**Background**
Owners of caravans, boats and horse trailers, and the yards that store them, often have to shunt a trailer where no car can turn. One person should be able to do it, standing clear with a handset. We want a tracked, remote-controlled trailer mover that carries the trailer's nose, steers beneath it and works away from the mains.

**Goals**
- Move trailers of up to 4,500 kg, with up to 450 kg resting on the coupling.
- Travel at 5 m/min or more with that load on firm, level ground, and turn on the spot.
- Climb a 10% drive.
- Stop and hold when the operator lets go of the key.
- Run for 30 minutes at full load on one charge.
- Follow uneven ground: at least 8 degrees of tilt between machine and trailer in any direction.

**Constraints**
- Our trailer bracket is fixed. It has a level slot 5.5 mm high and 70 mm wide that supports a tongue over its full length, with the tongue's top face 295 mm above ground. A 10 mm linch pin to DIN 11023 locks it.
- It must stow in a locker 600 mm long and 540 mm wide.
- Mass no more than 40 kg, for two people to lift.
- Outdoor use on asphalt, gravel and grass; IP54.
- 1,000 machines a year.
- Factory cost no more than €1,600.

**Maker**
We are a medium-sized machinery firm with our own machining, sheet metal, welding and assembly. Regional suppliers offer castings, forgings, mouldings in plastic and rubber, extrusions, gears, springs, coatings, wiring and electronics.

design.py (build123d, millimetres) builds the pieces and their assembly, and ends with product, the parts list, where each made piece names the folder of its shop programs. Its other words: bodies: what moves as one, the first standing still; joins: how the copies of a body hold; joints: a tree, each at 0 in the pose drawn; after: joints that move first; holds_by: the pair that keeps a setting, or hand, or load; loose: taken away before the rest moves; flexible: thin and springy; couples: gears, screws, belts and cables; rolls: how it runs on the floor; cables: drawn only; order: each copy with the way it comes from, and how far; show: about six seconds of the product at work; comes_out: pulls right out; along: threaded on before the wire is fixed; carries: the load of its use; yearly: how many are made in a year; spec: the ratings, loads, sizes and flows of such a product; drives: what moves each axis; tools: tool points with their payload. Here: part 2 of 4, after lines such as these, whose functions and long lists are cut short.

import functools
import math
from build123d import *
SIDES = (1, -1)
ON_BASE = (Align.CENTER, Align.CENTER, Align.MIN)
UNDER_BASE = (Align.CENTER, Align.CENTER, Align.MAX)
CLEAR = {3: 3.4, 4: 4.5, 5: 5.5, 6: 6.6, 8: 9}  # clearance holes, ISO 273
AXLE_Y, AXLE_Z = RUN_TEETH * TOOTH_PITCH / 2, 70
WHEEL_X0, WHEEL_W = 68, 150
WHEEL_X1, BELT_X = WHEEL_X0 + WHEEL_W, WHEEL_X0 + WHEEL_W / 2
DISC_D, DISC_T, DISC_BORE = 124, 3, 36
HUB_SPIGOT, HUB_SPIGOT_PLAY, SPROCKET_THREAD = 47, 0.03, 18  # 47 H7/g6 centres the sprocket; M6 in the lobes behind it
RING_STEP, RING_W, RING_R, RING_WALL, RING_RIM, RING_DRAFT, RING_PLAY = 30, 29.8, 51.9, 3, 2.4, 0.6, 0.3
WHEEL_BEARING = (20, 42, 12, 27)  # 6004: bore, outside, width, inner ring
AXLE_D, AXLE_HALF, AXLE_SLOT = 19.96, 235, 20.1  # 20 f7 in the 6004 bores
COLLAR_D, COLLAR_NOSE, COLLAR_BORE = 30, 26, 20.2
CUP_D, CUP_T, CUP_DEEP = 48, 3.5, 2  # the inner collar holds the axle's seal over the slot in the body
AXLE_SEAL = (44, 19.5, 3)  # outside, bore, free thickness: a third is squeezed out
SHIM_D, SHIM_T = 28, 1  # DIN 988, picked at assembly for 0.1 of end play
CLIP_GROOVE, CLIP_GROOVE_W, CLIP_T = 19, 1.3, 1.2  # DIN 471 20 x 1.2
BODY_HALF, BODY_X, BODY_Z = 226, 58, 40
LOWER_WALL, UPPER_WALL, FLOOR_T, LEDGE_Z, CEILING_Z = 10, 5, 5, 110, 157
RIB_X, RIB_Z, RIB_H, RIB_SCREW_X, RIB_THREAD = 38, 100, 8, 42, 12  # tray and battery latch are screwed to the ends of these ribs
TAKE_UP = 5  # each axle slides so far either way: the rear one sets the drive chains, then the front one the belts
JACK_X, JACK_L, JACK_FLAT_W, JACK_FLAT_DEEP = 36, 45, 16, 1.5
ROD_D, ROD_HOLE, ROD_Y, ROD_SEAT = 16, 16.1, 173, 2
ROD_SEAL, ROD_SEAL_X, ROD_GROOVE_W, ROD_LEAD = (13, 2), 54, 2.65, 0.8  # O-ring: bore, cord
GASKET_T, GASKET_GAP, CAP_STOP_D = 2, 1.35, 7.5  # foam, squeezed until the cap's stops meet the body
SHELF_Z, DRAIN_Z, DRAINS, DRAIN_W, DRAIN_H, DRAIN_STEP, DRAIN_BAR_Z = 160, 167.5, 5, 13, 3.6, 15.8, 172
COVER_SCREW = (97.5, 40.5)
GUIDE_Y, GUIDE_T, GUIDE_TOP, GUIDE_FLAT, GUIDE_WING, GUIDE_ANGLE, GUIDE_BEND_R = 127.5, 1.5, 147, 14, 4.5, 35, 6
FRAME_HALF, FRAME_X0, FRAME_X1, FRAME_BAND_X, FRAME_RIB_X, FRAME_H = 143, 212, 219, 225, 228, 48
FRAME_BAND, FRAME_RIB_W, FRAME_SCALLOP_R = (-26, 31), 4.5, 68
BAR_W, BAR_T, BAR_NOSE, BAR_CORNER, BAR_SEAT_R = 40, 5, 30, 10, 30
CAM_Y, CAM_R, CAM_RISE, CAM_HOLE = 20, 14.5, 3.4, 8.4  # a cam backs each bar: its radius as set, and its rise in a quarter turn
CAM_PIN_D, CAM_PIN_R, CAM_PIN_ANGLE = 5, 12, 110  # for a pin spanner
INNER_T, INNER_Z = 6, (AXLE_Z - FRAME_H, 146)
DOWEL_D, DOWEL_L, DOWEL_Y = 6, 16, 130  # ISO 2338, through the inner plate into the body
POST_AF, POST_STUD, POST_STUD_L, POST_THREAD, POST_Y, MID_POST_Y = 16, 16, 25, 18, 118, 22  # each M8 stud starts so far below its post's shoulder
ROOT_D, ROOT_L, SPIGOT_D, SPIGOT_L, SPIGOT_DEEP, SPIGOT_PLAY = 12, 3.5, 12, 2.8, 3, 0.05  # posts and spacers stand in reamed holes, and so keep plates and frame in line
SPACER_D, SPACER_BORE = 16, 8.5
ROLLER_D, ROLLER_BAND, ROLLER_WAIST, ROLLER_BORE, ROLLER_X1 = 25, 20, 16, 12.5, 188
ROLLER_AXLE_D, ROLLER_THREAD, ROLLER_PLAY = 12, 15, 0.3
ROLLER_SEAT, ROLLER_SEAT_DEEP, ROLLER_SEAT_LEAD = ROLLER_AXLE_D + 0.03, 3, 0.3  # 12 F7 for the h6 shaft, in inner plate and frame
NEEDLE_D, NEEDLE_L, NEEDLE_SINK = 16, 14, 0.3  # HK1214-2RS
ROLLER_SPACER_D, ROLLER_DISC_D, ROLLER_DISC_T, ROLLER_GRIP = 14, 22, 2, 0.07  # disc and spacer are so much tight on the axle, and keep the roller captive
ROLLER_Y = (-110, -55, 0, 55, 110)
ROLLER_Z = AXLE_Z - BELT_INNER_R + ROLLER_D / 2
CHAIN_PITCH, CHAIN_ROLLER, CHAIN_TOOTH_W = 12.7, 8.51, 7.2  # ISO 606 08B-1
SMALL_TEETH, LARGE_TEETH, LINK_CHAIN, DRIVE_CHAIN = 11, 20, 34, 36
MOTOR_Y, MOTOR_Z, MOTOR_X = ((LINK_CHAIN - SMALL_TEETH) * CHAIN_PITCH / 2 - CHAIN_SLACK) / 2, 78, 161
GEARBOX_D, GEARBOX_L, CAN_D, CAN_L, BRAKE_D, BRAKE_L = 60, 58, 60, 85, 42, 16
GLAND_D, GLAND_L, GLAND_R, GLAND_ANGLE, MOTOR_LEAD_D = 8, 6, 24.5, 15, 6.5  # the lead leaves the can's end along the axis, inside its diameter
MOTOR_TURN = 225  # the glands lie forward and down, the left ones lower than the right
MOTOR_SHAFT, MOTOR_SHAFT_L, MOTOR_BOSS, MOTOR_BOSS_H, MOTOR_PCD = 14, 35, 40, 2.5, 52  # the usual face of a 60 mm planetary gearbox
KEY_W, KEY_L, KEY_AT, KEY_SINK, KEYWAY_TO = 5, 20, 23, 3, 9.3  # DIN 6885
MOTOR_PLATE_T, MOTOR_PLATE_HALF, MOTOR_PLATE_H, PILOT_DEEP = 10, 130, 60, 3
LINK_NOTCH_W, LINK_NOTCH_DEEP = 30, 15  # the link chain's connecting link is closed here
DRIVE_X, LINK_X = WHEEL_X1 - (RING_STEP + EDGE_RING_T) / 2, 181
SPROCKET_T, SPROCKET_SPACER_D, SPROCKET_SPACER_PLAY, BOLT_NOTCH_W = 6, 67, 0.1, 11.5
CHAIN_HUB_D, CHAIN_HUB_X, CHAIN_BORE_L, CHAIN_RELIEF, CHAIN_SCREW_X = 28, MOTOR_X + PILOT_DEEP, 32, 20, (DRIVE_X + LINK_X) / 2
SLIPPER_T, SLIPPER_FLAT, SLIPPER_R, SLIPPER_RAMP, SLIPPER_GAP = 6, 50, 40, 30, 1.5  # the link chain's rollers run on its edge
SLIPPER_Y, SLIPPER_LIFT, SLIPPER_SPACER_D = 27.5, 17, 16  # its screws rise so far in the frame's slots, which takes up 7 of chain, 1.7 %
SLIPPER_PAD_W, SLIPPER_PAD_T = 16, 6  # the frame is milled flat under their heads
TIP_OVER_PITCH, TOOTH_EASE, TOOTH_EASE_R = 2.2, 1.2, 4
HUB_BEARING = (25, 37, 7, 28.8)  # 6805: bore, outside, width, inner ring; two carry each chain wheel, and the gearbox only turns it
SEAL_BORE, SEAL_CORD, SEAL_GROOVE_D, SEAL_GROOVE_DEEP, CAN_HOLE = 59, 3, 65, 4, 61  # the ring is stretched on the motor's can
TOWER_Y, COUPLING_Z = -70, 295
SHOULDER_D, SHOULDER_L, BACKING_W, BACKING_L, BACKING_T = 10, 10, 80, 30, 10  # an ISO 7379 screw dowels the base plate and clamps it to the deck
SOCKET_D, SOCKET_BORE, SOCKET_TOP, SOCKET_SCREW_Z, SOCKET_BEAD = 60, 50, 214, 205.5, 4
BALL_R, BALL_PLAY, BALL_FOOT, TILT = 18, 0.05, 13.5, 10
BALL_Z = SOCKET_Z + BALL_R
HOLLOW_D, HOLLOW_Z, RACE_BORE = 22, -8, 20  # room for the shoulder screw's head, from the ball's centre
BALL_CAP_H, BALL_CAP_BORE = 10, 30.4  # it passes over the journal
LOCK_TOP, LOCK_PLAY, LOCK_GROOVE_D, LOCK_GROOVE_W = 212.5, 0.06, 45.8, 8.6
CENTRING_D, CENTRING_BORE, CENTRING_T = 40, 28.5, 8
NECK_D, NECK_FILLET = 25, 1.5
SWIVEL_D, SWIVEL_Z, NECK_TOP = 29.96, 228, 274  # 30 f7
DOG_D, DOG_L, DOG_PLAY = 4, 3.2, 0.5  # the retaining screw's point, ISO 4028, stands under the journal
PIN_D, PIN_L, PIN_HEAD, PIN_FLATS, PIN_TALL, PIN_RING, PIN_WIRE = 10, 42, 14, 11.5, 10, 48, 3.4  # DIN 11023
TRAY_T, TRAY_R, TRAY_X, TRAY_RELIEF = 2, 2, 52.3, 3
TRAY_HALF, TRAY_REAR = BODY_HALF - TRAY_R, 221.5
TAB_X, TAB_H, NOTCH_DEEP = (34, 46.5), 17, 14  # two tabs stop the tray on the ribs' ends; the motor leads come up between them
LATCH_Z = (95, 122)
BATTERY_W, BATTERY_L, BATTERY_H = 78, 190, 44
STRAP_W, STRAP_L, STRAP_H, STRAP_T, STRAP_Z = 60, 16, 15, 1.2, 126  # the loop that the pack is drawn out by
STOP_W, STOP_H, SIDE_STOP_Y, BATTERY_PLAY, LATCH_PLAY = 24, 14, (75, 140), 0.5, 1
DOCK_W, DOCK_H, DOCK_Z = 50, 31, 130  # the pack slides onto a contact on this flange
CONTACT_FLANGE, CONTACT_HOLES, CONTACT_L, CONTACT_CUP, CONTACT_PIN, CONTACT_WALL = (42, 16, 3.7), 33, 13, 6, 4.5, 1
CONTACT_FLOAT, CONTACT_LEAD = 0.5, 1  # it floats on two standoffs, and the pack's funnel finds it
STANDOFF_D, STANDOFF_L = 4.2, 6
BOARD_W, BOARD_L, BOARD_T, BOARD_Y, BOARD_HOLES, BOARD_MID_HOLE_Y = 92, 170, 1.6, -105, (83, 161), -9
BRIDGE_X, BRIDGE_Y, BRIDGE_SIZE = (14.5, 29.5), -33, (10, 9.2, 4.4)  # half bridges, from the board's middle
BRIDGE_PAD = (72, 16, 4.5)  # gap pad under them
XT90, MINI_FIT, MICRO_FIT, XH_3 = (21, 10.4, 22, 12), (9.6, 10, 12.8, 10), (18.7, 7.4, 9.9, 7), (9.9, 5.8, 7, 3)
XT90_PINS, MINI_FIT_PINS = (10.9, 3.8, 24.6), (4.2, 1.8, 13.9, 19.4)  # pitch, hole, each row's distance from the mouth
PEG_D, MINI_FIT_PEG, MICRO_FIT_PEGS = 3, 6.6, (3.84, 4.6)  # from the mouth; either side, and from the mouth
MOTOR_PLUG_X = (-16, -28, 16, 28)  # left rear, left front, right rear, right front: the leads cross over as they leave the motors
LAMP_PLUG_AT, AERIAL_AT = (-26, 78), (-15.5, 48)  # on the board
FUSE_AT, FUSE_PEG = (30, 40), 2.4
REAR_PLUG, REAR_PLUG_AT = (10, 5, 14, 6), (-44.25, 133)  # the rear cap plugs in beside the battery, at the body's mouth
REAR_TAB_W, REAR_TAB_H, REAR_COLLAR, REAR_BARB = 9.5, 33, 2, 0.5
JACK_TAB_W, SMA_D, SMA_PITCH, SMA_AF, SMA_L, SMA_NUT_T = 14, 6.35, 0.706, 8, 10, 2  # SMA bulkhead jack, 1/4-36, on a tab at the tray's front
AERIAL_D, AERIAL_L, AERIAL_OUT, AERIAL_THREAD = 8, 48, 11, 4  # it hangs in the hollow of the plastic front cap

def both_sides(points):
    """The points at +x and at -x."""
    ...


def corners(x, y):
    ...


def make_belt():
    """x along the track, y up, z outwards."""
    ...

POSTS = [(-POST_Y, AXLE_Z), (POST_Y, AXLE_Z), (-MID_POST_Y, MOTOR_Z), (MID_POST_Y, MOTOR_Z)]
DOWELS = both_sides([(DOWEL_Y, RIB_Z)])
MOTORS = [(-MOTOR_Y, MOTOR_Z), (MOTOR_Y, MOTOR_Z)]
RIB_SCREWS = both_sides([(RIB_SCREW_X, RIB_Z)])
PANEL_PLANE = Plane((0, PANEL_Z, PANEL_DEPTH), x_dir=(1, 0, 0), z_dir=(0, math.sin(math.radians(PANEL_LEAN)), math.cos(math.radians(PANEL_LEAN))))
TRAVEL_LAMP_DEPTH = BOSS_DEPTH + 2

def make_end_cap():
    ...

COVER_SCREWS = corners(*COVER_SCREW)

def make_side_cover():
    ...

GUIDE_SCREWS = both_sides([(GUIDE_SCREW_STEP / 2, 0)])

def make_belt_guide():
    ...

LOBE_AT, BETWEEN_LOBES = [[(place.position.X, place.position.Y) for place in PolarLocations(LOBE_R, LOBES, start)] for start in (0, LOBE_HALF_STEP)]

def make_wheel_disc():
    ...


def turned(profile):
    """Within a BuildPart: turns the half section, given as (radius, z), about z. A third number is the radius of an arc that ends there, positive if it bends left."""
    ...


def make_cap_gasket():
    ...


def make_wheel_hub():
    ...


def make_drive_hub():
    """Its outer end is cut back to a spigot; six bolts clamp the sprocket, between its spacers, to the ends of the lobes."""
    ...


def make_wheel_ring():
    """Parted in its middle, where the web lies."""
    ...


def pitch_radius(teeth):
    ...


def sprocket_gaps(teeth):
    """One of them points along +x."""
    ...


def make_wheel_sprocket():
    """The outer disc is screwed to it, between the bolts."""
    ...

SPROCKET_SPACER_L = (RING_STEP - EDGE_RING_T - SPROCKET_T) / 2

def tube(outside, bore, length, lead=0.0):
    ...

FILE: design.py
def make_sprocket_spacer():
    with BuildPart() as spacer:
        add(tube(SPROCKET_SPACER_D, HUB_SPIGOT + SPROCKET_SPACER_PLAY, SPROCKET_SPACER_L))
        with Locations(*LOBE_AT, *BETWEEN_LOBES):
            Hole(CLEAR[6] / 2)
    return spacer.part


CHAIN_WHEEL_L = FRAME_X0 + HUB_BEARING[2] - CHAIN_HUB_X
JOURNAL_D = HUB_BEARING[0] + 0.01  # 25 k5


def chain_wheel_outside(rows):
    """(radius, z) from the motor's end, with a journal at each end; rows: where the teeth stand."""
    hub, tip, half = CHAIN_HUB_D / 2, pitch_radius(SMALL_TEETH) + TIP_OVER_PITCH, CHAIN_TOOTH_W / 2
    profile = [(JOURNAL_D / 2 - 0.5, 0), (JOURNAL_D / 2, 0.5), (JOURNAL_D / 2, HUB_BEARING[2]), (hub, HUB_BEARING[2])]
    for z in (x - CHAIN_HUB_X for x in rows):
        profile += [(hub, z - half), (tip - TOOTH_EASE_R, z - half), (tip, z - half + TOOTH_EASE), (tip, z + half - TOOTH_EASE), (tip - TOOTH_EASE_R, z + half), (hub, z + half)]
    shoulder = FRAME_X0 - CHAIN_HUB_X
    return profile + [(hub, shoulder), (JOURNAL_D / 2, shoulder), (JOURNAL_D / 2, CHAIN_WHEEL_L - 0.5), (JOURNAL_D / 2 - 0.5, CHAIN_WHEEL_L)]


def chain_wheel(rows):
    bore = MOTOR_SHAFT / 2 + 0.01
    with BuildPart() as wheel:
        turned(chain_wheel_outside(rows) + [(CHAIN_RELIEF / 2, CHAIN_WHEEL_L), (CHAIN_RELIEF / 2, CHAIN_BORE_L), (bore, CHAIN_BORE_L), (bore, 0.5), (bore + 0.5, 0)])
        extrude(sprocket_gaps(SMALL_TEETH), amount=CHAIN_WHEEL_L, dir=(0, 0, 1), mode=Mode.SUBTRACT)
        Box(KEYWAY_TO, KEY_W, CHAIN_BORE_L, align=(Align.MIN, Align.CENTER, Align.MIN), mode=Mode.SUBTRACT)
        with Locations(Location((0, 0, CHAIN_SCREW_X - CHAIN_HUB_X), (0, 90, 0))):
            Cylinder(4 / 2, CHAIN_HUB_D, align=ON_BASE, mode=Mode.SUBTRACT)
    return wheel.part


def make_chain_wheel():
    return chain_wheel([LINK_X])


def make_double_chain_wheel():
    return chain_wheel([LINK_X, DRIVE_X])


SLIPPER_SCREWS = both_sides([(SLIPPER_Y, 0)])
SLIPPER_H = MOTOR_Z - pitch_radius(SMALL_TEETH) - CHAIN_ROLLER / 2 - ROLLER_Z  # from its screws to the new chain's lower run
SLIPPER_SPACER_L = FRAME_X0 - LINK_X - SLIPPER_T / 2


def slipper_flat():
    """It straddles the middle roller, and keeps the chain off it."""
    foot = SLIPPER_SPACER_D / 2
    with BuildSketch() as flat:
        with BuildLine():
            Line((0, SLIPPER_H), (SLIPPER_FLAT / 2, SLIPPER_H))
            ramp = JernArc((SLIPPER_FLAT / 2, SLIPPER_H), (1, 0), SLIPPER_R, -SLIPPER_RAMP)
            Polyline(ramp @ 1, (SLIPPER_Y + foot, -foot), (0, -foot))
            mirror(about=Plane.YZ)
        make_face()
        with Locations((0, -foot)):
            SlotCenterToCenter(2 * foot, ROLLER_D + 2 * SLIPPER_GAP, rotation=90, mode=Mode.SUBTRACT)
        fillet([v for v in flat.vertices() if v.Y < -1 or abs(v.X) > SLIPPER_Y + foot], 2)
    return flat.sketch


def make_chain_slipper():
    with BuildPart() as slipper:
        extrude(slipper_flat(), amount=SLIPPER_T)
        with Locations(*SLIPPER_SCREWS):
            Hole(6 / 2)
    return slipper.part


def make_slipper_spacer():
    return tube(SLIPPER_SPACER_D, CLEAR[6], SLIPPER_SPACER_L)


BAR_X = FRAME_BAND_X + BAR_T
CLIP_X = BAR_X + SHIM_T


def make_axle():
    """The jack screws run through it along y; their lock nuts bear on flats."""
    r, groove = AXLE_D / 2, CLIP_GROOVE / 2
    half = [(r, CLIP_X), (groove, CLIP_X), (groove, CLIP_X + CLIP_GROOVE_W), (r, CLIP_X + CLIP_GROOVE_W), (r, AXLE_HALF - 1), (r - 1, AXLE_HALF), (0, AXLE_HALF)]
    with BuildPart() as axle:
        turned([(radius, -z) for radius, z in half[::-1]] + half)
        with Locations(*[Location((0, AXLE_D / 2, side * JACK_X), (90, 0, 0)) for side in SIDES]):
            Box(AXLE_D, JACK_FLAT_W, JACK_FLAT_DEEP, align=ON_BASE, mode=Mode.SUBTRACT)
            Cylinder(8 / 2, AXLE_D, align=ON_BASE, mode=Mode.SUBTRACT)
    return axle.part


ROD_SEAT_D = 8.5


def make_tension_rod():
    with BuildPart() as rod:
        Cylinder(ROD_D / 2, 2 * BODY_X)
        chamfer(rod.edges().filter_by(GeomType.CIRCLE), 0.7)
        with Locations(*[Location((0, ROD_D / 2, side * JACK_X), (90, 0, 0)) for side in SIDES]):
            Cylinder(ROD_SEAT_D / 2, ROD_SEAT, align=ON_BASE, mode=Mode.SUBTRACT)
        with Locations(*[(0, 0, side * ROD_SEAL_X - ROD_GROOVE_W / 2) for side in SIDES]):
            add(tube(ROD_D + 1, ROD_SEAL[0], ROD_GROOVE_W), mode=Mode.SUBTRACT)
    return rod.part


INNER_COLLAR_L, OUTER_COLLAR_L = WHEEL_X0 - BODY_X, FRAME_BAND_X - SHIM_T - WHEEL_X1


def collar_nose(length):
    """It touches the bearing's inner ring only."""
    return [(COLLAR_D / 2, length - (COLLAR_D - COLLAR_NOSE) / 2), (COLLAR_NOSE / 2, length)]


def make_inner_collar():
    bore, seal = COLLAR_BORE / 2, AXLE_SEAL[0] / 2
    with BuildPart() as collar:
        turned([(seal, 0), (CUP_D / 2, 0), (CUP_D / 2, CUP_T), (COLLAR_D / 2, CUP_T), *collar_nose(INNER_COLLAR_L), (bore, INNER_COLLAR_L), (bore, CUP_DEEP + 0.5), (bore + 0.5, CUP_DEEP), (seal, CUP_DEEP)])
    return collar.part


def make_outer_collar():
    bore = COLLAR_BORE / 2
    with BuildPart() as collar:
        turned([(bore, 0), (COLLAR_D / 2, 0), *collar_nose(OUTER_COLLAR_L), (bore + 0.5, OUTER_COLLAR_L), (bore, OUTER_COLLAR_L - 0.5)])
    return collar.part


def make_axle_seal():
    return tube(*AXLE_SEAL)


CAM_OFFSET = CAM_RISE / math.sqrt(2)


def make_bar_cam():
    """A snail of three arcs round the corners of a square; the fourth quarter is cut back to clear the bar's tail. The origin is on the bolt that clamps it, the bar lies toward +x."""
    with BuildPart() as cam:
        with BuildSketch():
            with BuildLine():
                arcs = [CenterArc(Vector(0, CAM_OFFSET).rotate(Axis.Z, 90 * k), CAM_R + k * CAM_RISE, 90 * k - 45, 90) for k in (-1, 0, 1)]
                Line(arcs[-1] @ 1, arcs[0] @ 0)
            make_face()
            Circle(CAM_HOLE / 2, mode=Mode.SUBTRACT)
            with PolarLocations(CAM_PIN_R, 1, CAM_PIN_ANGLE):
                Circle(CAM_PIN_D / 2, mode=Mode.SUBTRACT)
        extrude(amount=BAR_T)
    return cam.part


def make_axle_bar():
    """The origin is on the axle; the slot lets it slide with the axle, and the hollow tail rests on the cam."""
    length = BAR_NOSE + AXLE_Y - CAM_Y
    with BuildPart() as bar:
        with BuildSketch() as flat:
            with Locations((BAR_NOSE - length / 2, 0)):
                Rectangle(length, BAR_W)
            chamfer(flat.vertices().group_by(Axis.X)[-1], BAR_CORNER)
            with Locations((CAM_Y - AXLE_Y - math.sqrt((BAR_SEAT_R - CAM_R) ** 2 - CAM_OFFSET**2), 0)):
                Circle(BAR_SEAT_R, mode=Mode.SUBTRACT)
            fillet(flat.vertices(), 2)
            Circle(WHEEL_BEARING[0] / 2, mode=Mode.SUBTRACT)
            with Locations((POST_Y - AXLE_Y, 0)):
                SlotCenterToCenter(2 * TAKE_UP, CLEAR[8], mode=Mode.SUBTRACT)
        extrude(amount=BAR_T)
    return bar.part


def frame_section():
    """(height from the axles, thickness): a plate with a raised band, whose ribs guide the axle bars."""
    plate, band, rib = FRAME_X1 - FRAME_X0, FRAME_BAND_X - FRAME_X0, FRAME_RIB_X - FRAME_X0
    way, out = BAR_W / 2 + 0.3, BAR_W / 2 + 0.3 + FRAME_RIB_W
    low, high = FRAME_BAND
    return [(-FRAME_H, 0), (FRAME_H, 0), (FRAME_H, plate), (high + 1, plate), (high, band), (out, band), (out, rib), (way, rib), (way, band),
            (-way, band), (-way, rib), (-out, rib), (-out, band), (low, band), (low - 1, plate), (-FRAME_H, plate)]


FRAME_SEAT, FRAME_SEAT_DEEP, FRAME_RELIEF = HUB_BEARING[1] + 0.02, 7.6, (33, 9)  # 37 H7, in which the bearing floats; room for the inner ring: diameter, depth
SLIPPER_SLOTS = both_sides([(SLIPPER_Y, ROLLER_Z - AXLE_Z + SLIPPER_LIFT / 2)])
FRAME_TAPS = COVER_SCREWS + [(y + x, COVER_SCREW[1]) for y in (GUIDE_Y, -GUIDE_Y) for x, _ in GUIDE_SCREWS]


def make_track_frame():
    with BuildPart() as frame:
        with BuildSketch(Plane.YZ):
            Polygon(*frame_section(), align=None)
        extrude(amount=FRAME_HALF, both=True)
        with Locations(*both_sides([(AXLE_Y, 0)])):  # room for the wheel discs
            Hole(FRAME_SCALLOP_R)
        with Locations(*both_sides([(POST_Y, 0)])):
            Hole(CLEAR[8] / 2)
            Cylinder(SPIGOT_D / 2, SPIGOT_DEEP, align=ON_BASE, mode=Mode.SUBTRACT)
        with Locations(*[(y, ROLLER_Z - AXLE_Z) for y in ROLLER_Y]):
            Hole(CLEAR[6] / 2)
            Cylinder(ROLLER_SEAT / 2, ROLLER_SEAT_DEEP, align=ON_BASE, mode=Mode.SUBTRACT)
            Cone(ROLLER_SEAT / 2 + ROLLER_SEAT_LEAD, ROLLER_SEAT / 2, ROLLER_SEAT_LEAD, align=ON_BASE, mode=Mode.SUBTRACT)
        with BuildSketch(Plane.XY.offset(SLIPPER_PAD_T)):
            with Locations(*SLIPPER_SLOTS), Locations((0, -SLIPPER_LIFT / 2)):
                SlotCenterToCenter(2 * SLIPPER_LIFT, SLIPPER_PAD_W, rotation=90)
        extrude(amount=FRAME_RIB_X - FRAME_X0, mode=Mode.SUBTRACT)
        with BuildSketch():
            with Locations(*SLIPPER_SLOTS):
                SlotCenterToCenter(SLIPPER_LIFT, CLEAR[6], rotation=90)
        extrude(amount=SLIPPER_PAD_T, mode=Mode.SUBTRACT)
        with Locations(*FRAME_TAPS):
            Hole(4 / 2)
        with Locations(*both_sides([(CAM_Y, 0)])):
            Hole(8 / 2)
        with Locations(*[(y, z - AXLE_Z) for y, z in MOTORS]):
            Cylinder(FRAME_SEAT / 2, FRAME_SEAT_DEEP, align=ON_BASE, mode=Mode.SUBTRACT)
            Cylinder(FRAME_RELIEF[0] / 2, FRAME_RELIEF[1], align=ON_BASE, mode=Mode.SUBTRACT)
            Cone(FRAME_SEAT / 2 + 0.4, FRAME_SEAT / 2, 0.4, align=ON_BASE, mode=Mode.SUBTRACT)
    return frame.part


DOWEL_HOLE, DOWEL_FLOAT = DOWEL_D + 0.03, 0.5  # one dowel stands in a hole, the other in a slot that points at it


def inner_plate_flat():
    with BuildSketch() as flat:
        with Locations((0, sum(INNER_Z) / 2)):
            RectangleRounded(2 * FRAME_HALF, INNER_Z[1] - INNER_Z[0], 4)
        with Locations(*MOTORS):
            Circle(CAN_HOLE / 2, mode=Mode.SUBTRACT)
    return flat.sketch


def make_inner_plate():
    with BuildPart() as plate:
        extrude(inner_plate_flat(), amount=INNER_T)
        with Locations(*POSTS):
            Hole(ROOT_D / 2)
        with Locations(DOWELS[0]):
            Hole(DOWEL_HOLE / 2)
        with BuildSketch():
            with Locations(DOWELS[1]):
                SlotCenterToCenter(2 * DOWEL_FLOAT, DOWEL_HOLE)
        extrude(amount=INNER_T, mode=Mode.SUBTRACT)
        with Locations(*[(y, ROLLER_Z, INNER_T) for y in ROLLER_Y]):
            CounterBoreHole(CLEAR[6] / 2, ROLLER_SEAT / 2, ROLLER_SEAT_DEEP)
            Cone(ROLLER_SEAT / 2, ROLLER_SEAT / 2 + ROLLER_SEAT_LEAD, ROLLER_SEAT_LEAD, align=UNDER_BASE, mode=Mode.SUBTRACT)
    return plate.part


MOTOR_BOLTS = corners(*[MOTOR_PCD / 2 / math.sqrt(2)] * 2)
SINK_D = {5: 11.2, 8: 17.9}  # ISO 10642
MOTOR_PILOT = MOTOR_BOSS + 0.02  # 40 H7, bored together with the bearing's seat


def motor_plate_flat(bore=FRAME_SEAT):
    with BuildSketch() as flat:
        with Locations((0, MOTOR_Z)):
            RectangleRounded(2 * MOTOR_PLATE_HALF, MOTOR_PLATE_H, 8)
        with Locations((0, MOTOR_Z + MOTOR_PLATE_H / 2)):
            RectangleRounded(LINK_NOTCH_W, 2 * LINK_NOTCH_DEEP, 8, mode=Mode.SUBTRACT)
        with Locations(*MOTORS):
            Circle(bore / 2, mode=Mode.SUBTRACT)
    return flat.sketch


def make_motor_plate():
    """Each bore takes a gearbox's pilot from one side and a chain wheel's inner bearing from the other. All heads lie flush, beside the link chain."""
    with BuildPart() as plate:
        extrude(motor_plate_flat(), amount=MOTOR_PLATE_T)
        with Locations(*MOTORS):
            Cylinder(MOTOR_PILOT / 2, PILOT_DEEP, align=ON_BASE, mode=Mode.SUBTRACT)
        with Locations(*POSTS[:2]):
            Hole(SPIGOT_D / 2)
        with Locations(*POSTS[2:]):
            Cylinder(SPIGOT_D / 2, SPIGOT_DEEP, align=ON_BASE, mode=Mode.SUBTRACT)
        with Locations(*[(y, z, MOTOR_PLATE_T) for y, z in POSTS[2:]]):
            CounterSinkHole(CLEAR[8] / 2, SINK_D[8] / 2, counter_sink_angle=90)
        with Locations(*[(y, z, MOTOR_PLATE_T) for y, z in MOTORS]):
            Cone(FRAME_SEAT / 2, FRAME_SEAT / 2 + 0.4, 0.4, align=UNDER_BASE, mode=Mode.SUBTRACT)
            with Locations(*MOTOR_BOLTS):
                CounterSinkHole(CLEAR[5] / 2, SINK_D[5] / 2, counter_sink_angle=90)
    return plate.part


POST_L = MOTOR_X - BODY_X - INNER_T


def spigot(d, shoulder, length):
    """(radius, z) from its chamfered end to its shoulder."""
    r, end = (d - SPIGOT_PLAY) / 2, shoulder + length
    return [(r - 0.4, end), (r, end - math.copysign(0.4, length)), (r, shoulder)]


def make_frame_post():
    """Tapped at both ends; a steel stud holds it to the body."""
    with BuildPart() as post:
        with BuildSketch():
            RegularPolygon(POST_AF / 2, 6, major_radius=False)
        extrude(amount=POST_L)
        turned([(0, 0), (0, -ROOT_L), *spigot(ROOT_D, 0, -ROOT_L)])
        turned([(0, POST_L), (0, POST_L + SPIGOT_L), *spigot(SPIGOT_D, POST_L, SPIGOT_L)])
        with Locations((0, 0, POST_L + SPIGOT_L)):
            Hole(8 / 2, POST_THREAD)
        with Locations((0, 0, -ROOT_L)):
            Cylinder(8 / 2, POST_THREAD, align=ON_BASE, mode=Mode.SUBTRACT)
    return post.part


def make_post_stud():
    """DIN 976-1 M8 x 25"""
    with BuildPart() as stud:
        Cylinder(8 / 2, POST_STUD_L, align=ON_BASE)
        chamfer(stud.edges().filter_by(GeomType.CIRCLE), 0.5)
    return stud.part


SPACER_L = FRAME_X0 - MOTOR_X - MOTOR_PLATE_T


def make_frame_spacer():
    r, bore = SPACER_D / 2, SPACER_BORE / 2
    with BuildPart() as spacer:
        turned([(bore, -SPIGOT_L), *spigot(SPIGOT_D, 0, -SPIGOT_L), (r, 0), (r, SPACER_L), *spigot(SPIGOT_D, SPACER_L, SPIGOT_L)[::-1], (bore, SPACER_L + SPIGOT_L)])
    return spacer.part


ROLLER_AXLE_L = FRAME_X0 - BODY_X - INNER_T + 2 * ROLLER_SEAT_DEEP
ROLLER_X0 = BODY_X + INNER_T + ROLLER_DISC_T + ROLLER_PLAY
ROLLER_L, ROLLER_SPACER_L = ROLLER_X1 - ROLLER_X0, FRAME_X0 - ROLLER_X1 - ROLLER_PLAY
NEEDLE_SEAT, NEEDLE_DEEP = NEEDLE_D - 0.03, NEEDLE_L + 2 * NEEDLE_SINK  # 16 R7


def make_roller_axle():
    """The needles run straight on it. Its ends stand in bored seats, and are bolted to their floors."""
    with BuildPart() as axle:
        Cylinder(ROLLER_AXLE_D / 2, ROLLER_AXLE_L, align=ON_BASE)
        chamfer(axle.edges().filter_by(GeomType.CIRCLE), 0.5)
        with Locations((0, 0, 0), (0, 0, ROLLER_AXLE_L)):
            Cylinder(6 / 2, 2 * ROLLER_THREAD, mode=Mode.SUBTRACT)
    return axle.part


def make_roller():
    """A band at each end runs on the belt's smooth lanes, over a needle bearing; the teeth pass under the waist."""
    r, seat = ROLLER_D / 2, NEEDLE_SEAT / 2
    half = [(ROLLER_BORE / 2, NEEDLE_DEEP), (seat, NEEDLE_DEEP), (seat, 0.3), (seat + 0.3, 0), (r - 1, 0), (r, 1), (r, ROLLER_BAND), (ROLLER_WAIST / 2, ROLLER_BAND)]
    with BuildPart() as roller:
        turned(half + [(radius, ROLLER_L - z) for radius, z in half[::-1]])
    return roller.part


def make_roller_disc():
    """The roller's inner thrust face."""
    return tube(ROLLER_DISC_D, ROLLER_AXLE_D - ROLLER_GRIP, ROLLER_DISC_T)


def make_roller_spacer():
    """A bobbin, alike at both ends: one flange is the roller's outer thrust face, and the drive chain passes over the waist."""
    bore, flange, waist = (ROLLER_AXLE_D - ROLLER_GRIP) / 2, ROLLER_DISC_D / 2, ROLLER_SPACER_D / 2
    half = [(bore, 0), (flange, 0), (flange, ROLLER_DISC_T), (waist, ROLLER_DISC_T)]
    with BuildPart() as spacer:
        turned(half + [(radius, ROLLER_SPACER_L - z) for radius, z in half[::-1]])
    return spacer.part


# The ball joint's pieces, all but the centring ring, have their origin at the ball's centre


def on_ball(r, radius=BALL_R):
    """How far from the ball's centre its surface is r from the axis."""
    return math.sqrt(radius**2 - r**2)


def race_profile():
    r, bore = SOCKET_BORE / 2 - LOCK_PLAY, RACE_BORE / 2
    return [(bore, -BALL_R), (r - 0.5, -BALL_R), (r, 0.5 - BALL_R), (r, -0.5), (r - 0.5, 0), (BALL_R, 0), (bore, -on_ball(bore), -BALL_R)]


def make_ball_joint_race():
    """A greased cup on the base plate: the nose load stands in it."""
    with BuildPart() as race:
        turned(race_profile())
    return race.part


def ball_cap_profile():
    r, bore = SOCKET_BORE / 2 - LOCK_PLAY, BALL_CAP_BORE / 2
    return [(bore, BALL_CAP_H), (r - 0.5, BALL_CAP_H), (r, BALL_CAP_H - 0.5), (r, 0.5), (r - 0.5, 0), (BALL_R, 0), (bore, on_ball(bore), BALL_R)]


def make_ball_joint_cap():
    """It lies on the race and closes over the ball."""
    with BuildPart() as cap:
        turned(ball_cap_profile())
    return cap.part


def stop_cone(z):
    """The neck lies along it at full tilt."""
    return NECK_D / 2 / math.cos(math.radians(TILT)) + z * math.tan(math.radians(TILT)), z


def lock_ring_profile():
    """It holds the cap down, houses the centring ring, and above that stops the neck."""
    r, top, groove = SOCKET_BORE / 2 - LOCK_PLAY, LOCK_TOP - BALL_Z, SOCKET_SCREW_Z - BALL_Z
    foot, low, high, roof = BALL_CAP_H, groove - LOCK_GROOVE_W / 2, groove + LOCK_GROOVE_W / 2, BALL_CAP_H + CENTRING_T
    return [(r - 0.5, foot), (r, foot + 0.5), (r, low), (LOCK_GROOVE_D / 2, low), (LOCK_GROOVE_D / 2, high), (r, high), (r, top - 0.5), (r - 0.5, top),
            (stop_cone(top)[0] + 0.4, top), stop_cone(top - 0.4), stop_cone(roof), (CENTRING_D / 2, roof), (CENTRING_D / 2, foot)]


def make_lock_ring():
    with BuildPart() as ring:
        turned(lock_ring_profile())
    return ring.part

def make_centring_ring():
    """Microcellular polyurethane. It presses on the ball, wipes it and holds the unloaded tower where it is set; past 5 degrees it also pushes the neck back."""
    return tube(CENTRING_D, CENTRING_BORE, CENTRING_T)


def neck_profile():
    """Ball, waist and swivel journal."""
    ball, waist, r, fillet_r = BALL_R - BALL_PLAY, NECK_D / 2, SWIVEL_D / 2, NECK_FILLET
    shoulder, top = SWIVEL_Z - BALL_Z, NECK_TOP - BALL_Z
    blend = Vector(waist + fillet_r, on_ball(waist + fillet_r, ball + fillet_r))
    touch = blend.normalized() * ball
    return [(on_ball(BALL_FOOT, ball), -BALL_FOOT), (touch.X, touch.Y, ball), (waist, blend.Y, -fillet_r), (waist, shoulder - fillet_r), (waist + fillet_r, shoulder, -fillet_r), (r, shoulder), (r, top - 1), (r - 1, top)]


def make_neck():
    with BuildPart() as neck:
        turned([(0, HOLLOW_Z), (HOLLOW_D / 2, HOLLOW_Z), (HOLLOW_D / 2, -BALL_FOOT), *neck_profile(), (0, NECK_TOP - BALL_Z)])
    return neck.part


TRAY_BEND = TRAY_R + TRAY_T
DOCK_Y = BODY_HALF - LATCH_PLAY - BATTERY_L
BOARD_SCREWS = corners(BOARD_HOLES[0] / 2, BOARD_HOLES[1] / 2) + both_sides([(BOARD_HOLES[0] / 2, BOARD_MID_HOLE_Y)])
CONTACT_SCREWS = both_sides([(CONTACT_HOLES / 2, 0)])


def flange_holes(high, size=0, across=(), window=None):
    """x up the flange, y across it."""
    with BuildSketch() as holes:
        for y in across:
            with Locations((high, y)):
                Circle(size / 2)
        if window:
            with Locations((high, 0)):
                RectangleRounded(*window)
    return holes.sketch


TAB_MIDDLE, TAB_HOLE_H = sum(TAB_X) / 2, LEDGE_Z + TRAY_T - RIB_Z
CONTACT_WINDOW = (XT90[1] + 4 * CONTACT_FLOAT, XT90[0] + 4 * CONTACT_FLOAT, 1)
REAR_WINDOW = (REAR_PLUG[0] + 0.2, REAR_PLUG[1] + 0.2, 0.3)
# where a flange's bend starts, the way that it points, width, height, up or down, its holes
TRAY_STOPS = [*[((side * (BATTERY_W / 2 + BATTERY_PLAY - TRAY_R), y), (side, 0), STOP_W, STOP_H, 1, None) for side in SIDES for y in SIDE_STOP_Y],
              ((0, DOCK_Y + TRAY_R), (0, -1), DOCK_W, DOCK_H, 1, flange_holes(DOCK_Z - LEDGE_Z, STANDOFF_D, [x for x, _ in CONTACT_SCREWS], CONTACT_WINDOW))]
TRAY_TABS = [*[((side * TAB_MIDDLE, -TRAY_HALF), (0, -1), TAB_X[1] - TAB_X[0], TAB_H, -1, flange_holes(TAB_HOLE_H, CLEAR[4], [side * (RIB_SCREW_X - TAB_MIDDLE)])) for side in SIDES],
             ((0, -TRAY_HALF), (0, -1), JACK_TAB_W, TAB_H + 2, -1, flange_holes(TAB_HOLE_H, 6.5, [0])),
             ((REAR_PLUG_AT[0], TRAY_REAR), (0, 1), REAR_TAB_W, REAR_TAB_H, 1, flange_holes(REAR_PLUG_AT[1] - LEDGE_Z, window=REAR_WINDOW))]


def flange_place(root, way):
    return Location(root, math.degrees(math.atan2(way[1], way[0])))


def tray_floor():
    with BuildSketch() as floor:
        with Locations((0, (TRAY_REAR - TRAY_HALF) / 2)):
            RectangleRounded(2 * TRAY_X, TRAY_REAR + TRAY_HALF, 3)
        with Locations(*both_sides([((TAB_X[0] + JACK_TAB_W / 2) / 2, -TRAY_HALF)])):
            RectangleRounded(TAB_X[0] - JACK_TAB_W / 2, 2 * NOTCH_DEEP, 4, mode=Mode.SUBTRACT)
        for root, way, wide, high, *_ in TRAY_STOPS:
            with Locations(flange_place(root, way)):
                Rectangle(high + TRAY_BEND, wide + 2 * TRAY_RELIEF, align=(Align.MIN, Align.CENTER), mode=Mode.SUBTRACT)
                with Locations((0, (wide + TRAY_RELIEF) / 2), (0, -(wide + TRAY_RELIEF) / 2)):
                    SlotCenterToCenter(2, TRAY_RELIEF, mode=Mode.SUBTRACT)
        with Locations(*[(x, BOARD_Y + y) for x, y in BOARD_SCREWS]):
            Circle(STANDOFF_D / 2, mode=Mode.SUBTRACT)
    return floor.sketch


def tray_flange(wide, high, up, holes):
    """Bent up or down, pointing along x."""
    face = TRAY_T / 2 * (1 - up)
    with BuildPart() as flange:
        with BuildSketch(Plane.XZ):
            with BuildLine():
                bend = JernArc((0, TRAY_T / 2), (1, 0), TRAY_R + TRAY_T / 2, 90 * up)
                Line(bend @ 1, ((bend @ 1).X, face + up * high))
            trace(line_width=TRAY_T)
        extrude(amount=wide / 2, both=True)
        fillet(flange.edges().filter_by(Axis.X).group_by(Axis.Z)[-1 if up > 0 else 0], 3)
        if holes:
            extrude(Plane((0, 0, face), x_dir=(0, 0, up), z_dir=(-up, 0, 0)) * holes, amount=2 * TRAY_BEND, both=True, mode=Mode.SUBTRACT)
    return flange.part


def make_tray():
    flanges = [flange_place(root, way) * tray_flange(*flange) for root, way, *flange in TRAY_STOPS + TRAY_TABS]
    with BuildPart() as tray:
        extrude(tray_floor(), amount=TRAY_T)
        add(flanges)
    return tray.part


def make_battery_latch():
    """A bar across the ribs' rear ends."""
    with BuildPart() as latch:
        with BuildSketch():
            with Locations((0, sum(LATCH_Z) / 2)):
                RectangleRounded(2 * TAB_X[1], LATCH_Z[1] - LATCH_Z[0], 3)
            with Locations(*RIB_SCREWS):
                Circle(CLEAR[4] / 2, mode=Mode.SUBTRACT)
        extrude(amount=TRAY_T)
    return latch.part


def make_controller():
    front, (pitch, hole, *rows) = -BOARD_L / 2, MINI_FIT_PINS
    with BuildPart() as board:
        with BuildSketch():
            Rectangle(BOARD_W, BOARD_L)
            with Locations(*BOARD_SCREWS):
                Circle(3.2 / 2, mode=Mode.SUBTRACT)
            with Locations(*both_sides([(XT90_PINS[0] / 2, BOARD_L / 2 - XT90_PINS[2])])):
                Circle(XT90_PINS[1] / 2, mode=Mode.SUBTRACT)
            with Locations(*[(x, front + row) for x in MOTOR_PLUG_X for row in rows]), GridLocations(pitch, 0, 2, 1):
                Circle(hole / 2, mode=Mode.SUBTRACT)
            with Locations(*[(x, front + MINI_FIT_PEG) for x in MOTOR_PLUG_X], *both_sides([(MICRO_FIT_PEGS[0], front + MICRO_FIT_PEGS[1])])):
                Circle(PEG_D / 2, mode=Mode.SUBTRACT)
            with Locations(*both_sides([FUSE_AT])):
                Circle(FUSE_PEG / 2, mode=Mode.SUBTRACT)
        extrude(amount=BOARD_T)
    return board.part


# Bought parts


def keyed(size, top, deep):
    """Within a BuildPart: a hexagon socket."""
    extrude(Face(Wire.make_polygon([Vector(size / math.sqrt(3), 0, top).rotate(Axis.Z, 60 * k) for k in range(6)])), amount=deep, dir=(0, 0, -1), mode=Mode.SUBTRACT)


def shank(d, length):
    return [(0, -length), (d / 2 - 0.5, -length), (d / 2, 0.5 - length)]


def cap_screw(d, length):
    """ISO 4762"""
    head, key = {4: (7, 3)}[d]
    with BuildPart() as screw:
        turned([*shank(d, length), (d / 2, 0), (head / 2, 0), (head / 2, d - 0.4), (head / 2 - 0.4, d), (0, d)])
        keyed(key, d, 0.55 * d)
    return screw.part


def button_screw(d, length):
    """ISO 7380"""
    head, high, key = {3: (5.7, 1.65, 2), 4: (7.6, 2.2, 2.5), 5: (9.5, 2.75, 3), 6: (10.5, 3.3, 4)}[d]
    with BuildPart() as screw:
        with BuildSketch(Plane.XZ):
            with BuildLine():
                Polyline((0.3 * head, high), (0, high), *shank(d, length), (d / 2, 0), (head / 2, 0), (head / 2, 0.15 * high))
                RadiusArc((head / 2, 0.15 * high), (0.3 * head, high), -0.5 * head)
            make_face()
        revolve(axis=Axis.Z)
        keyed(key, high, 0.65 * high)
    return screw.part


def make_slipper_screw():
    """ISO 7380-2 M6 x 40"""
    with BuildPart() as screw:
        add(button_screw(6, 40))
        Cylinder(13.6 / 2, 1.1, align=ON_BASE)
    return screw.part


def sunk_screw(d, length):
    """ISO 10642"""
    with BuildPart() as screw:
        turned([*shank(d, length), (d / 2, (d - SINK_D[d]) / 2), (SINK_D[d] / 2, 0), (0, 0)])
        keyed({5: 3, 8: 5}[d], 0, 0.4 * d)
    return screw.part


def set_screw(d, length):
    """ISO 4026"""
    with BuildPart() as screw:
        turned([*shank(d, length), (d / 2, 0), (0, 0)])
        keyed(d / 2, 0, min(0.4 * length, 0.6 * d))
    return screw.part


def make_retaining_screw():
    """ISO 4028 M6 x 12"""
    with BuildPart() as screw:
        turned([(0, -12), (DOG_D / 2, -12), (DOG_D / 2, DOG_L - 12), (3, DOG_L - 11), (3, 0), (0, 0)])
        keyed(3, 0, 3.5)
    return screw.part


def hexagon(across, high, bore=0):
    with BuildPart() as piece:
        with BuildSketch():
            RegularPolygon(across / 2, 6, major_radius=False)
        extrude(amount=high)
        with BuildPart(mode=Mode.INTERSECT):
            turned([(bore / 2, 0), (0.6 * across, 0), (0.6 * across, high - 0.07 * across), (0.48 * across, high), (bore / 2, high)])
    return piece.part


def hex_bolt(length):
    """ISO 4017 M8"""
    with BuildPart() as bolt:
        add(hexagon(13, 5.3))
        turned([*shank(8, length), (4, 0), (0, 0)])
    return bolt.part


def make_roller_bolt():
    """DIN 6921 M6 x 16"""
    with BuildPart() as bolt:
        add(hexagon(10, 6.6))
        turned([*shank(6, 16), (3, 0), (7.1, 0), (7.1, 1.1), (4.9, 2), (0, 2)])
    return bolt.part


def make_thumb_screw():
    with BuildPart() as screw:
        turned([*shank(4, 8), (2, 0), (4, 0), (4, 6), (8, 6), (8, 9.5), (0, 9.5)])
    return screw.part


def make_shoulder_screw():
    """ISO 7379 10 x 10, M8; the shoulder ends on z = 0."""
    r, top = SHOULDER_D / 2 - 0.01, SHOULDER_L + 7
    with BuildPart() as screw:
        turned([*shank(8, 13), (4, -2.8), (3.1, -2.8), (3.1, 0), (r - 0.3, 0), (r, 0.3), (r, SHOULDER_L), (8, SHOULDER_L), (8, top - 0.6), (7.4, top), (0, top)])
        keyed(5, top, 4.2)
    return screw.part


def make_dowel():
    with BuildPart() as dowel:
        Cylinder(DOWEL_D / 2, DOWEL_L, align=ON_BASE)
        chamfer(dowel.edges().filter_by(GeomType.CIRCLE), 0.6)
    return dowel.part


def bearing_rings(bore, outside, width, inner):
    return tube(inner, bore, width), tube(outside, inner + 0.1, width, 0.3)


def make_circlip():
    inner, lug, wide, gap = CLIP_GROOVE / 2, 4, 2.6, 3.6
    with BuildPart() as ring:
        with BuildSketch():
            with Locations((0, 0.2 * wide)):
                Circle(inner + 0.8 * wide)
            Rectangle(gap + 2 * lug, inner + lug, align=(Align.CENTER, Align.MAX))
            Circle(inner + lug, mode=Mode.INTERSECT)
            Circle(inner, mode=Mode.SUBTRACT)
            Rectangle(gap, inner + 2 * lug, align=(Align.CENTER, Align.MAX), mode=Mode.SUBTRACT)
            with Locations(*both_sides([((gap + lug) / 2, -inner - 1.3)])):
                Circle(1, mode=Mode.SUBTRACT)
        extrude(amount=CLIP_T)
    return ring.part


def o_ring(bore, cord):
    with BuildPart() as ring:
        Torus((bore + cord) / 2, cord / 2)
    return ring.part


MOTOR_TAPS = [(x, y) for x, y, _ in (place.position for place in PolarLocations(MOTOR_PCD / 2, len(MOTOR_BOLTS)))]
GLAND_AT = Vector(GLAND_R, 0, -GEARBOX_L - CAN_L - GLAND_L).rotate(Axis.Z, GLAND_ANGLE)  # its tip


def make_gearmotor():
    """Gearbox, motor."""
    box, can, brake, end = GEARBOX_D / 2, CAN_D / 2, BRAKE_D / 2, -GEARBOX_L - CAN_L
    with BuildPart() as motor:
        turned([(0, -10), (MOTOR_SHAFT / 2 + 0.05, -10), (MOTOR_SHAFT / 2 + 0.05, MOTOR_BOSS_H), (MOTOR_BOSS / 2 - 0.5, MOTOR_BOSS_H), (MOTOR_BOSS / 2, MOTOR_BOSS_H - 0.5), (MOTOR_BOSS / 2, 0), (box, 0), (box, -12),
                (box - 0.5, -12), (box - 0.5, -GEARBOX_L), (can, -GEARBOX_L), (can, end + 3), (can - 1, end), (brake, end), (brake, end - BRAKE_L + 1), (brake - 1, end - BRAKE_L), (0, end - BRAKE_L)])
        with Locations(*MOTOR_TAPS):
            Cylinder(5 / 2, 10, align=UNDER_BASE, mode=Mode.SUBTRACT)
        with Locations(GLAND_AT):
            Cylinder(GLAND_D / 2, GLAND_L, align=ON_BASE)
    return motor.part


def make_key():
    """In its place on the motor shaft."""
    with BuildPart() as key:
        with BuildSketch(Plane.YZ.offset(MOTOR_SHAFT / 2 - KEY_SINK)):
            with Locations((0, KEY_AT)):
                SlotOverall(KEY_L, KEY_W, rotation=90)
        extrude(amount=KEY_W)
    return key.part


def make_gearmotor_shaft():
    with BuildPart() as shaft:
        turned([(0, -10), (MOTOR_SHAFT / 2, -10), (MOTOR_SHAFT / 2, MOTOR_SHAFT_L - 0.5), (MOTOR_SHAFT / 2 - 0.5, MOTOR_SHAFT_L), (0, MOTOR_SHAFT_L)])
        add(make_key(), mode=Mode.SUBTRACT)
    return shaft.part


class Chain:
    """A roller chain from a wheel at the origin to one on +x. Angles count from +x, at the seats of its rollers."""

    def __init__(self, teeth, links, span, second_angle):
        self.teeth, self.links, self.span = teeth, links, span
        self.radii = [pitch_radius(n) for n in teeth]
        self.slope = math.degrees(math.asin((self.radii[0] - self.radii[1]) / span))
        self.wrap = teeth[1] * (0.5 - self.slope / 180)
        self.run = (links - self.wrap - teeth[0] * (0.5 + self.slope / 180)) / 2
        self.phase = (self.run + (90 - self.slope - second_angle) * teeth[1] / 360) % 1
        self.first_angle = 90 - self.slope - self.phase * 360 / teeth[0]

    def on_wheel(self, wheel, angle):
        return Vector(wheel * self.span, 0) + Vector(self.radii[wheel], 0).rotate(Axis.Z, angle)

    def pin(self, at):
        top, bottom = 90 - self.slope, self.slope - 90
        if at < self.run:
            return self.on_wheel(0, top) + (self.on_wheel(1, top) - self.on_wheel(0, top)) * (at / self.run)
        if (at := at - self.run) < self.wrap:
            return self.on_wheel(1, top - at * 360 / self.teeth[1])
        if (at := at - self.wrap) < self.run:
            return self.on_wheel(1, bottom) + (self.on_wheel(0, bottom) - self.on_wheel(1, bottom)) * (at / self.run)
        return self.on_wheel(0, bottom - (at - self.run) * 360 / self.teeth[0])

    def solid(self):
        pins = [self.pin(k + self.phase) for k in range(self.links)]
        links = [Location((p + q) / 2, math.degrees(math.atan2(q.Y - p.Y, q.X - p.X))) for p, q in zip(pins, pins[1:] + pins[:1])]
        with BuildPart() as chain:
            for places, start, end, high in ((links[::2], 3.875, 5.65, 11.8), (links[1::2], 5.65, 7.25, 10.4)):
                with BuildSketch(Plane.XY.offset((start + end) / 2), Plane.XY.offset(-(start + end) / 2)):
                    with Locations(*places):
                        SlotCenterToCenter(CHAIN_PITCH, high)
                extrude(amount=(end - start) / 2, both=True)
            with Locations(*pins):
                Cylinder(CHAIN_ROLLER / 2, 7.75)
                Cylinder(4.45 / 2, 17)
        return chain.part


DRIVE_SLOPE = math.degrees(math.atan2(AXLE_Z - MOTOR_Z, AXLE_Y - MOTOR_Y))
drive_chain = Chain((SMALL_TEETH, LARGE_TEETH), DRIVE_CHAIN, math.hypot(AXLE_Y - MOTOR_Y, AXLE_Z - MOTOR_Z), -DRIVE_SLOPE)
link_chain = Chain((SMALL_TEETH, SMALL_TEETH), LINK_CHAIN, 2 * MOTOR_Y, drive_chain.first_angle + DRIVE_SLOPE)


def make_linch_pin():
    with BuildPart() as pin:
        turned([(0, -PIN_L), (PIN_D / 2 - 1.5, -PIN_L), (PIN_D / 2, 2 - PIN_L), (PIN_D / 2, 0), (PIN_HEAD / 2, 0), (PIN_HEAD / 2, PIN_TALL - 1.5), (PIN_HEAD / 2 - 1.5, PIN_TALL), (0, PIN_TALL)])
        Box(PIN_HEAD + 1, PIN_FLATS, 2 * PIN_L, mode=Mode.INTERSECT)
        with Locations(Location((0, 0, PIN_TALL / 2), (0, 90, 0))):
            Hole(PIN_WIRE / 2 + 0.15)
    return pin.part


PIN_RING_R, PIN_RING_OUT = (PIN_RING - PIN_WIRE) / 2, (PIN_HEAD + PIN_WIRE) / 2
PIN_RING_DROP = math.sqrt(PIN_RING_R**2 - PIN_RING_OUT**2) + PIN_RING_R
PIN_RING_LEAN = math.degrees(math.asin((PIN_D + PIN_WIRE + 0.1) / 2 / PIN_RING_DROP))


def make_linch_pin_ring():
    with BuildPart() as ring:
        with BuildLine(Plane.XZ) as path:
            Line((0.5, 0), (PIN_RING_OUT, 0))
            ThreePointArc((PIN_RING_OUT, 0), (0, -PIN_RING_DROP), (-PIN_RING_OUT, 0))
            Line((-PIN_RING_OUT, 0), (-0.5, 0))
            fillet([v for v in path.vertices() if abs(v.X) > 1], 1.5 * PIN_WIRE)
        with BuildSketch(Plane((0.5, 0, 0), z_dir=(1, 0, 0))):
            Circle(PIN_WIRE / 2)
        sweep(path=path.wires()[0])
    return ring.part


def make_charge_socket():
    with BuildPart() as socket:
        turned([(0, -14), (6, -14), (6, 0), (6.9, 0), (6.9, 2), (3.15, 2), (3.15, -8), (1.2, -8), (1.2, 1), (0, 1)])
        with Locations((0, 0, -14), (0, -4, -14)):
            Box(2.2, 0.4, 4.5, align=UNDER_BASE)
    return socket.part


def make_dust_cap():
    with BuildPart() as cap:
        turned([(6.6, 0), (8, 0), (8, 2.5), (6.5, 3.6), (4.5, 3.6), (4, 5), (0, 5), (0, 2), (6.6, 2)])
        with Locations((0, 7, 2.2), (0, -8.5, 2.2)):  # strap and pull tab
            Box(4.5, 6, 2.6, align=ON_BASE)
    return cap.part


BUTTON_TRAVEL = 1.5


def make_power_switch():
    with BuildPart() as switch:
        turned([(0, -18), (5, -18), (5, -12), (6, -12), (6, 0), (8, 0), (4.6, 1.7, 14), (4.6, -1 - BUTTON_TRAVEL), (0, -1 - BUTTON_TRAVEL)])
        with Locations((2.5, 0, -18), (-2.5, 0, -18)):
            Box(0.5, 2.2, 5, align=UNDER_BASE)
    return switch.part


def make_power_button():
    with BuildPart() as button:
        turned([(0, -1), (4.5, -1), (4.5, 1.7), (0, 2.4, 15)])
    return button.part


def led(d, high, legs):
    with BuildPart() as lamp:
        Cylinder(d / 2, high, align=ON_BASE)
        fillet(lamp.edges().sort_by(Axis.Z)[-1], d / 2 - 0.2)
        Cylinder(d / 2 + 0.4, 1, align=ON_BASE)
        with GridLocations(2.5 / (legs - 1), 0, legs, 1):
            Box(0.5, 0.5, 4, align=UNDER_BASE)
    return lamp.part


def battery_socket():
    """The room that the contact enters, along z."""
    shroud, tongue = [size + 0.6 for size in XT90[:2]], [size - 2 * CONTACT_WALL - 0.2 for size in XT90[:2]]
    with BuildPart() as socket:
        Box(*shroud, CONTACT_L - 1, align=ON_BASE)
        with BuildSketch():
            Rectangle(*shroud)
            offset(amount=CONTACT_LEAD, kind=Kind.INTERSECTION)
        extrude(amount=CONTACT_LEAD, taper=45)
        with BuildPart(mode=Mode.SUBTRACT) as insert:
            Box(*tongue, CONTACT_L - 1, align=ON_BASE)
            chamfer(insert.edges().group_by(Axis.Z)[0], CONTACT_LEAD)
        with GridLocations(XT90_PINS[0], 0, 2, 1):
            Cylinder(CONTACT_PIN / 2 - 0.02, CONTACT_L - 1, align=ON_BASE)
    return socket.part


def make_battery():
    with BuildPart() as battery:
        Box(BATTERY_W, BATTERY_L, BATTERY_H, align=ON_BASE)
        fillet(battery.edges(), 4)
        with Locations(Location((0, -BATTERY_L / 2, DOCK_Z - LEDGE_Z - TRAY_T), (-90, 0, 0))):
            add(battery_socket(), mode=Mode.SUBTRACT)
    return battery.part


def make_battery_strap():
    """Its ends are bonded to the pack's rear face, at y = 0."""
    with BuildPart() as strap:
        with BuildSketch():
            RectangleRounded(STRAP_W, 2 * STRAP_L, STRAP_L - 2)
            offset(amount=-STRAP_T, mode=Mode.SUBTRACT)
            with Locations(*both_sides([(STRAP_W / 2 - 8, STRAP_T / 2)])):
                Rectangle(15, STRAP_T)
            split(bisect_by=Plane.XZ, keep=Keep.BOTTOM)
        extrude(amount=STRAP_H)
    return strap.part


def make_battery_contact():
    """z points at the pack."""
    wide, high, thick = CONTACT_FLANGE
    with BuildPart() as contact:
        with BuildSketch():
            RectangleRounded(wide, high, 3)
            with Locations(*CONTACT_SCREWS):
                Circle(STANDOFF_D / 2 + CONTACT_FLOAT, mode=Mode.SUBTRACT)
        extrude(amount=-thick)
        Box(*XT90[:2], CONTACT_L, align=ON_BASE)
        chamfer(contact.edges().group_by(Axis.Z)[-1], CONTACT_WALL / 2)
        Box(XT90[0] - 2 * CONTACT_WALL, XT90[1] - 2 * CONTACT_WALL, CONTACT_L, align=ON_BASE, mode=Mode.SUBTRACT)
        with GridLocations(XT90_PINS[0], 0, 2, 1):
            Hole(CONTACT_PIN / 2)
    return contact.part


def make_contact_pin():
    r, back = CONTACT_PIN / 2, -CONTACT_FLANGE[2]
    with BuildPart() as pin:
        turned([(0, back - CONTACT_CUP), (r + 0.75, back - CONTACT_CUP), (r + 0.75, back), (r, back), (r, CONTACT_L - 2), (r - 1, CONTACT_L - 1), (0, CONTACT_L - 1)])
    return pin.part


def make_aerial_jack():
    """Its hexagon lies behind the tray's tab, at z = 0."""
    with BuildPart() as jack:
        with BuildSketch():
            RegularPolygon(SMA_AF / 2, 6, major_radius=False)
        extrude(amount=-SMA_NUT_T)
        turned([(0, -7), (2, -7), (2, 0), (SMA_D / 2, 0), (SMA_D / 2, SMA_L), (0, SMA_L)])
    return jack.part


def make_aerial():
    """Coupling nut, elbow and stub; z = 0 is the nut's mouth, and the stub points along -y."""
    with BuildPart() as aerial:
        add(hexagon(SMA_AF, AERIAL_OUT - AERIAL_D / 2))
        Cylinder(SMA_D / 2, AERIAL_OUT, align=ON_BASE)
        with BuildPart(mode=Mode.PRIVATE) as stub:
            Cylinder(AERIAL_D / 2 - 0.1, AERIAL_L, align=ON_BASE)
            fillet(stub.edges().filter_by(GeomType.CIRCLE), 1.5)
        with Locations(Location((0, AERIAL_D / 2 + 1, AERIAL_OUT), (90, 0, 0))):
            add(stub.part)
        Cylinder(SMA_D / 2, AERIAL_THREAD, align=ON_BASE, mode=Mode.SUBTRACT)
    return aerial.part


def make_gap_pad():
    with BuildPart() as pad:
        Box(*BRIDGE_PAD, align=ON_BASE)
    return pad.part


def make_half_bridge():
    with BuildPart() as chip:
        Box(*BRIDGE_SIZE, align=ON_BASE)
    return chip.part


def board_socket(wide, deep, high, _):
    """One chamfered corner keys its plug, which is a push fit."""
    with BuildPart() as socket:
        Box(wide, deep, high, align=ON_BASE)
        add(lead_plug(wide - 0.04, deep - 0.04, high, 1), mode=Mode.SUBTRACT)
    return socket.part


def make_rear_socket():
    """It snaps into the tray's rear tab, which lies between its collar and its barbs."""
    wide, deep, high, _ = REAR_PLUG
    catch = high - REAR_COLLAR - TRAY_T - 0.1
    with BuildPart() as socket:
        with BuildSketch(Plane.XZ):
            with BuildLine():
                Polyline((0, 0), (wide / 2, 0), (wide / 2, catch - 3), (wide / 2 + REAR_BARB, catch), (wide / 2, catch), (wide / 2, high - REAR_COLLAR), (wide / 2 + REAR_COLLAR, high - REAR_COLLAR), (wide / 2 + REAR_COLLAR, high), (0, high))
                mirror(about=Plane.YZ)
            make_face()
        extrude(amount=deep / 2, both=True)
        add(lead_plug(wide - 0.04, deep - 0.04, high, 1), mode=Mode.SUBTRACT)
    return socket.part


def lead_plug(wide, deep, high, grip):
    with BuildPart() as plug:
        with Locations((0, 0, high / 2)):
            Box(wide - 1.6, deep - 1.6, high / 2, align=ON_BASE)
        chamfer(plug.edges().filter_by(Axis.Z).group_by(Axis.X)[0][0], 1.2)
        with Locations((0, 0, high)):
            Box(wide, deep, grip, align=ON_BASE)
    return plug.part


def outward(side, x, y=0, z=AXLE_Z, turn=0):
    """On the left (1) or right (-1) track, z pointing away from the body; turn counts from the rear, upwards."""
    along = (0, math.cos(math.radians(turn)), math.sin(math.radians(turn))) if turn else (0, side, 0)
    return Location(Plane((side * x, y, z), x_dir=along, z_dir=(side, 0, 0)))


def lengthwise(x, y, z, way):
    return Location(Plane((x, y, z), x_dir=(1, 0, 0), z_dir=(0, way, 0)))


def point(place, x=0, y=0, z=0):
    return [round(v, 2) for v in (place * Pos(x, y, z)).position]


FLIP = Rot(180, 0, 0)
WHEELS = [(side, y) for side in SIDES for y in (AXLE_Y, -AXLE_Y)]  # left rear, left front, right rear, right front
DRIVES = [(side, y, turn) for side in SIDES for y, turn in ((MOTOR_Y, drive_chain.first_angle + DRIVE_SLOPE), (-MOTOR_Y, link_chain.first_angle))]
ROLLERS = [(side, y) for side in SIDES for y in ROLLER_Y]
DISC_FACES = [outward(side, WHEEL_X0 - DISC_T, y) * FLIP for side, y in WHEELS] + [outward(side, WHEEL_X1 + DISC_T, -AXLE_Y) for side in SIDES]  # the discs that are screwed to hubs
RING_X = [WHEEL_X0 + RING_STEP * (k + 0.5) for k in range(WHEEL_W // RING_STEP)]
RINGS = [(side, y, x) for side, y in WHEELS for x in (RING_X if y < 0 else RING_X[:-1])]
ENDS = ((-1, 90), (1, 270))  # front and rear: the way along y, and the turn that points an axle's flats that way
CAPS = [Rot(0, 0, turn) * Pos(0, -BODY_HALF - GASKET_GAP, 0) * Rot(90, 0, 0) for turn in (0, 180)]
PANELS = [cap * Location(PANEL_PLANE) for cap in CAPS]
TRAVEL_LAMPS = [cap * Pos(0, SHELF_Z - 7.2, TRAVEL_LAMP_DEPTH) * Rot(-90, 0, 0) for cap in CAPS]
AERIAL_JACK = lengthwise(0, -BODY_HALF, RIB_Z, -1)
REAR_SOCKET = lengthwise(REAR_PLUG_AT[0], TRAY_REAR + TRAY_BEND + REAR_COLLAR - REAR_PLUG[2], REAR_PLUG_AT[1], 1) * Rot(0, 0, 90)
BOARD = Pos(0, BOARD_Y, LEDGE_Z + STANDOFF_L)
BOARD_TOP = BOARD * Pos(0, 0, BOARD_T)


def at_board_end(x, size, way):
    """A socket that lies flat, with its mouth at the front (-1) or rear (1) end."""
    return BOARD_TOP * lengthwise(x, way * (BOARD_L / 2 - size[2]), size[1] / 2, way)


MOTOR_PLUGS = [at_board_end(x, MINI_FIT, -1) for x in MOTOR_PLUG_X]
PANEL_PLUG, BATTERY_PLUG, LAMP_PLUG = at_board_end(0, MICRO_FIT, -1), at_board_end(0, XT90, 1), BOARD_TOP * Pos(*LAMP_PLUG_AT)
MOTOR_PLACES = [outward(side, MOTOR_X, y, MOTOR_Z, MOTOR_TURN) for side, y, _ in DRIVES]
CONTACT = lengthwise(0, DOCK_Y - TRAY_T, DOCK_Z, 1)
TOWER = Pos(0, TOWER_Y, 0)
JACK_TIP = ROD_Y + ROD_D / 2 - ROD_SEAT
WASHER_T, CONTACT_WASHER = 1.6, (7, 3.2, 0.5)

if __name__ == "__main__":
    belt, cover, guide, disc, cap, gasket = make_belt(), make_side_cover(), make_belt_guide(), make_wheel_disc(), make_end_cap(), make_cap_gasket()
    hub, drive_hub, ring, sprocket, sprocket_spacer = make_wheel_hub(), make_drive_hub(), make_wheel_ring(), make_wheel_sprocket(), make_sprocket_spacer()
    slipper, slipper_spacer, slipper_screw, sprocket_bolt, long_disc_screw = make_chain_slipper(), make_slipper_spacer(), make_slipper_screw(), button_screw(6, 40), button_screw(5, 25)
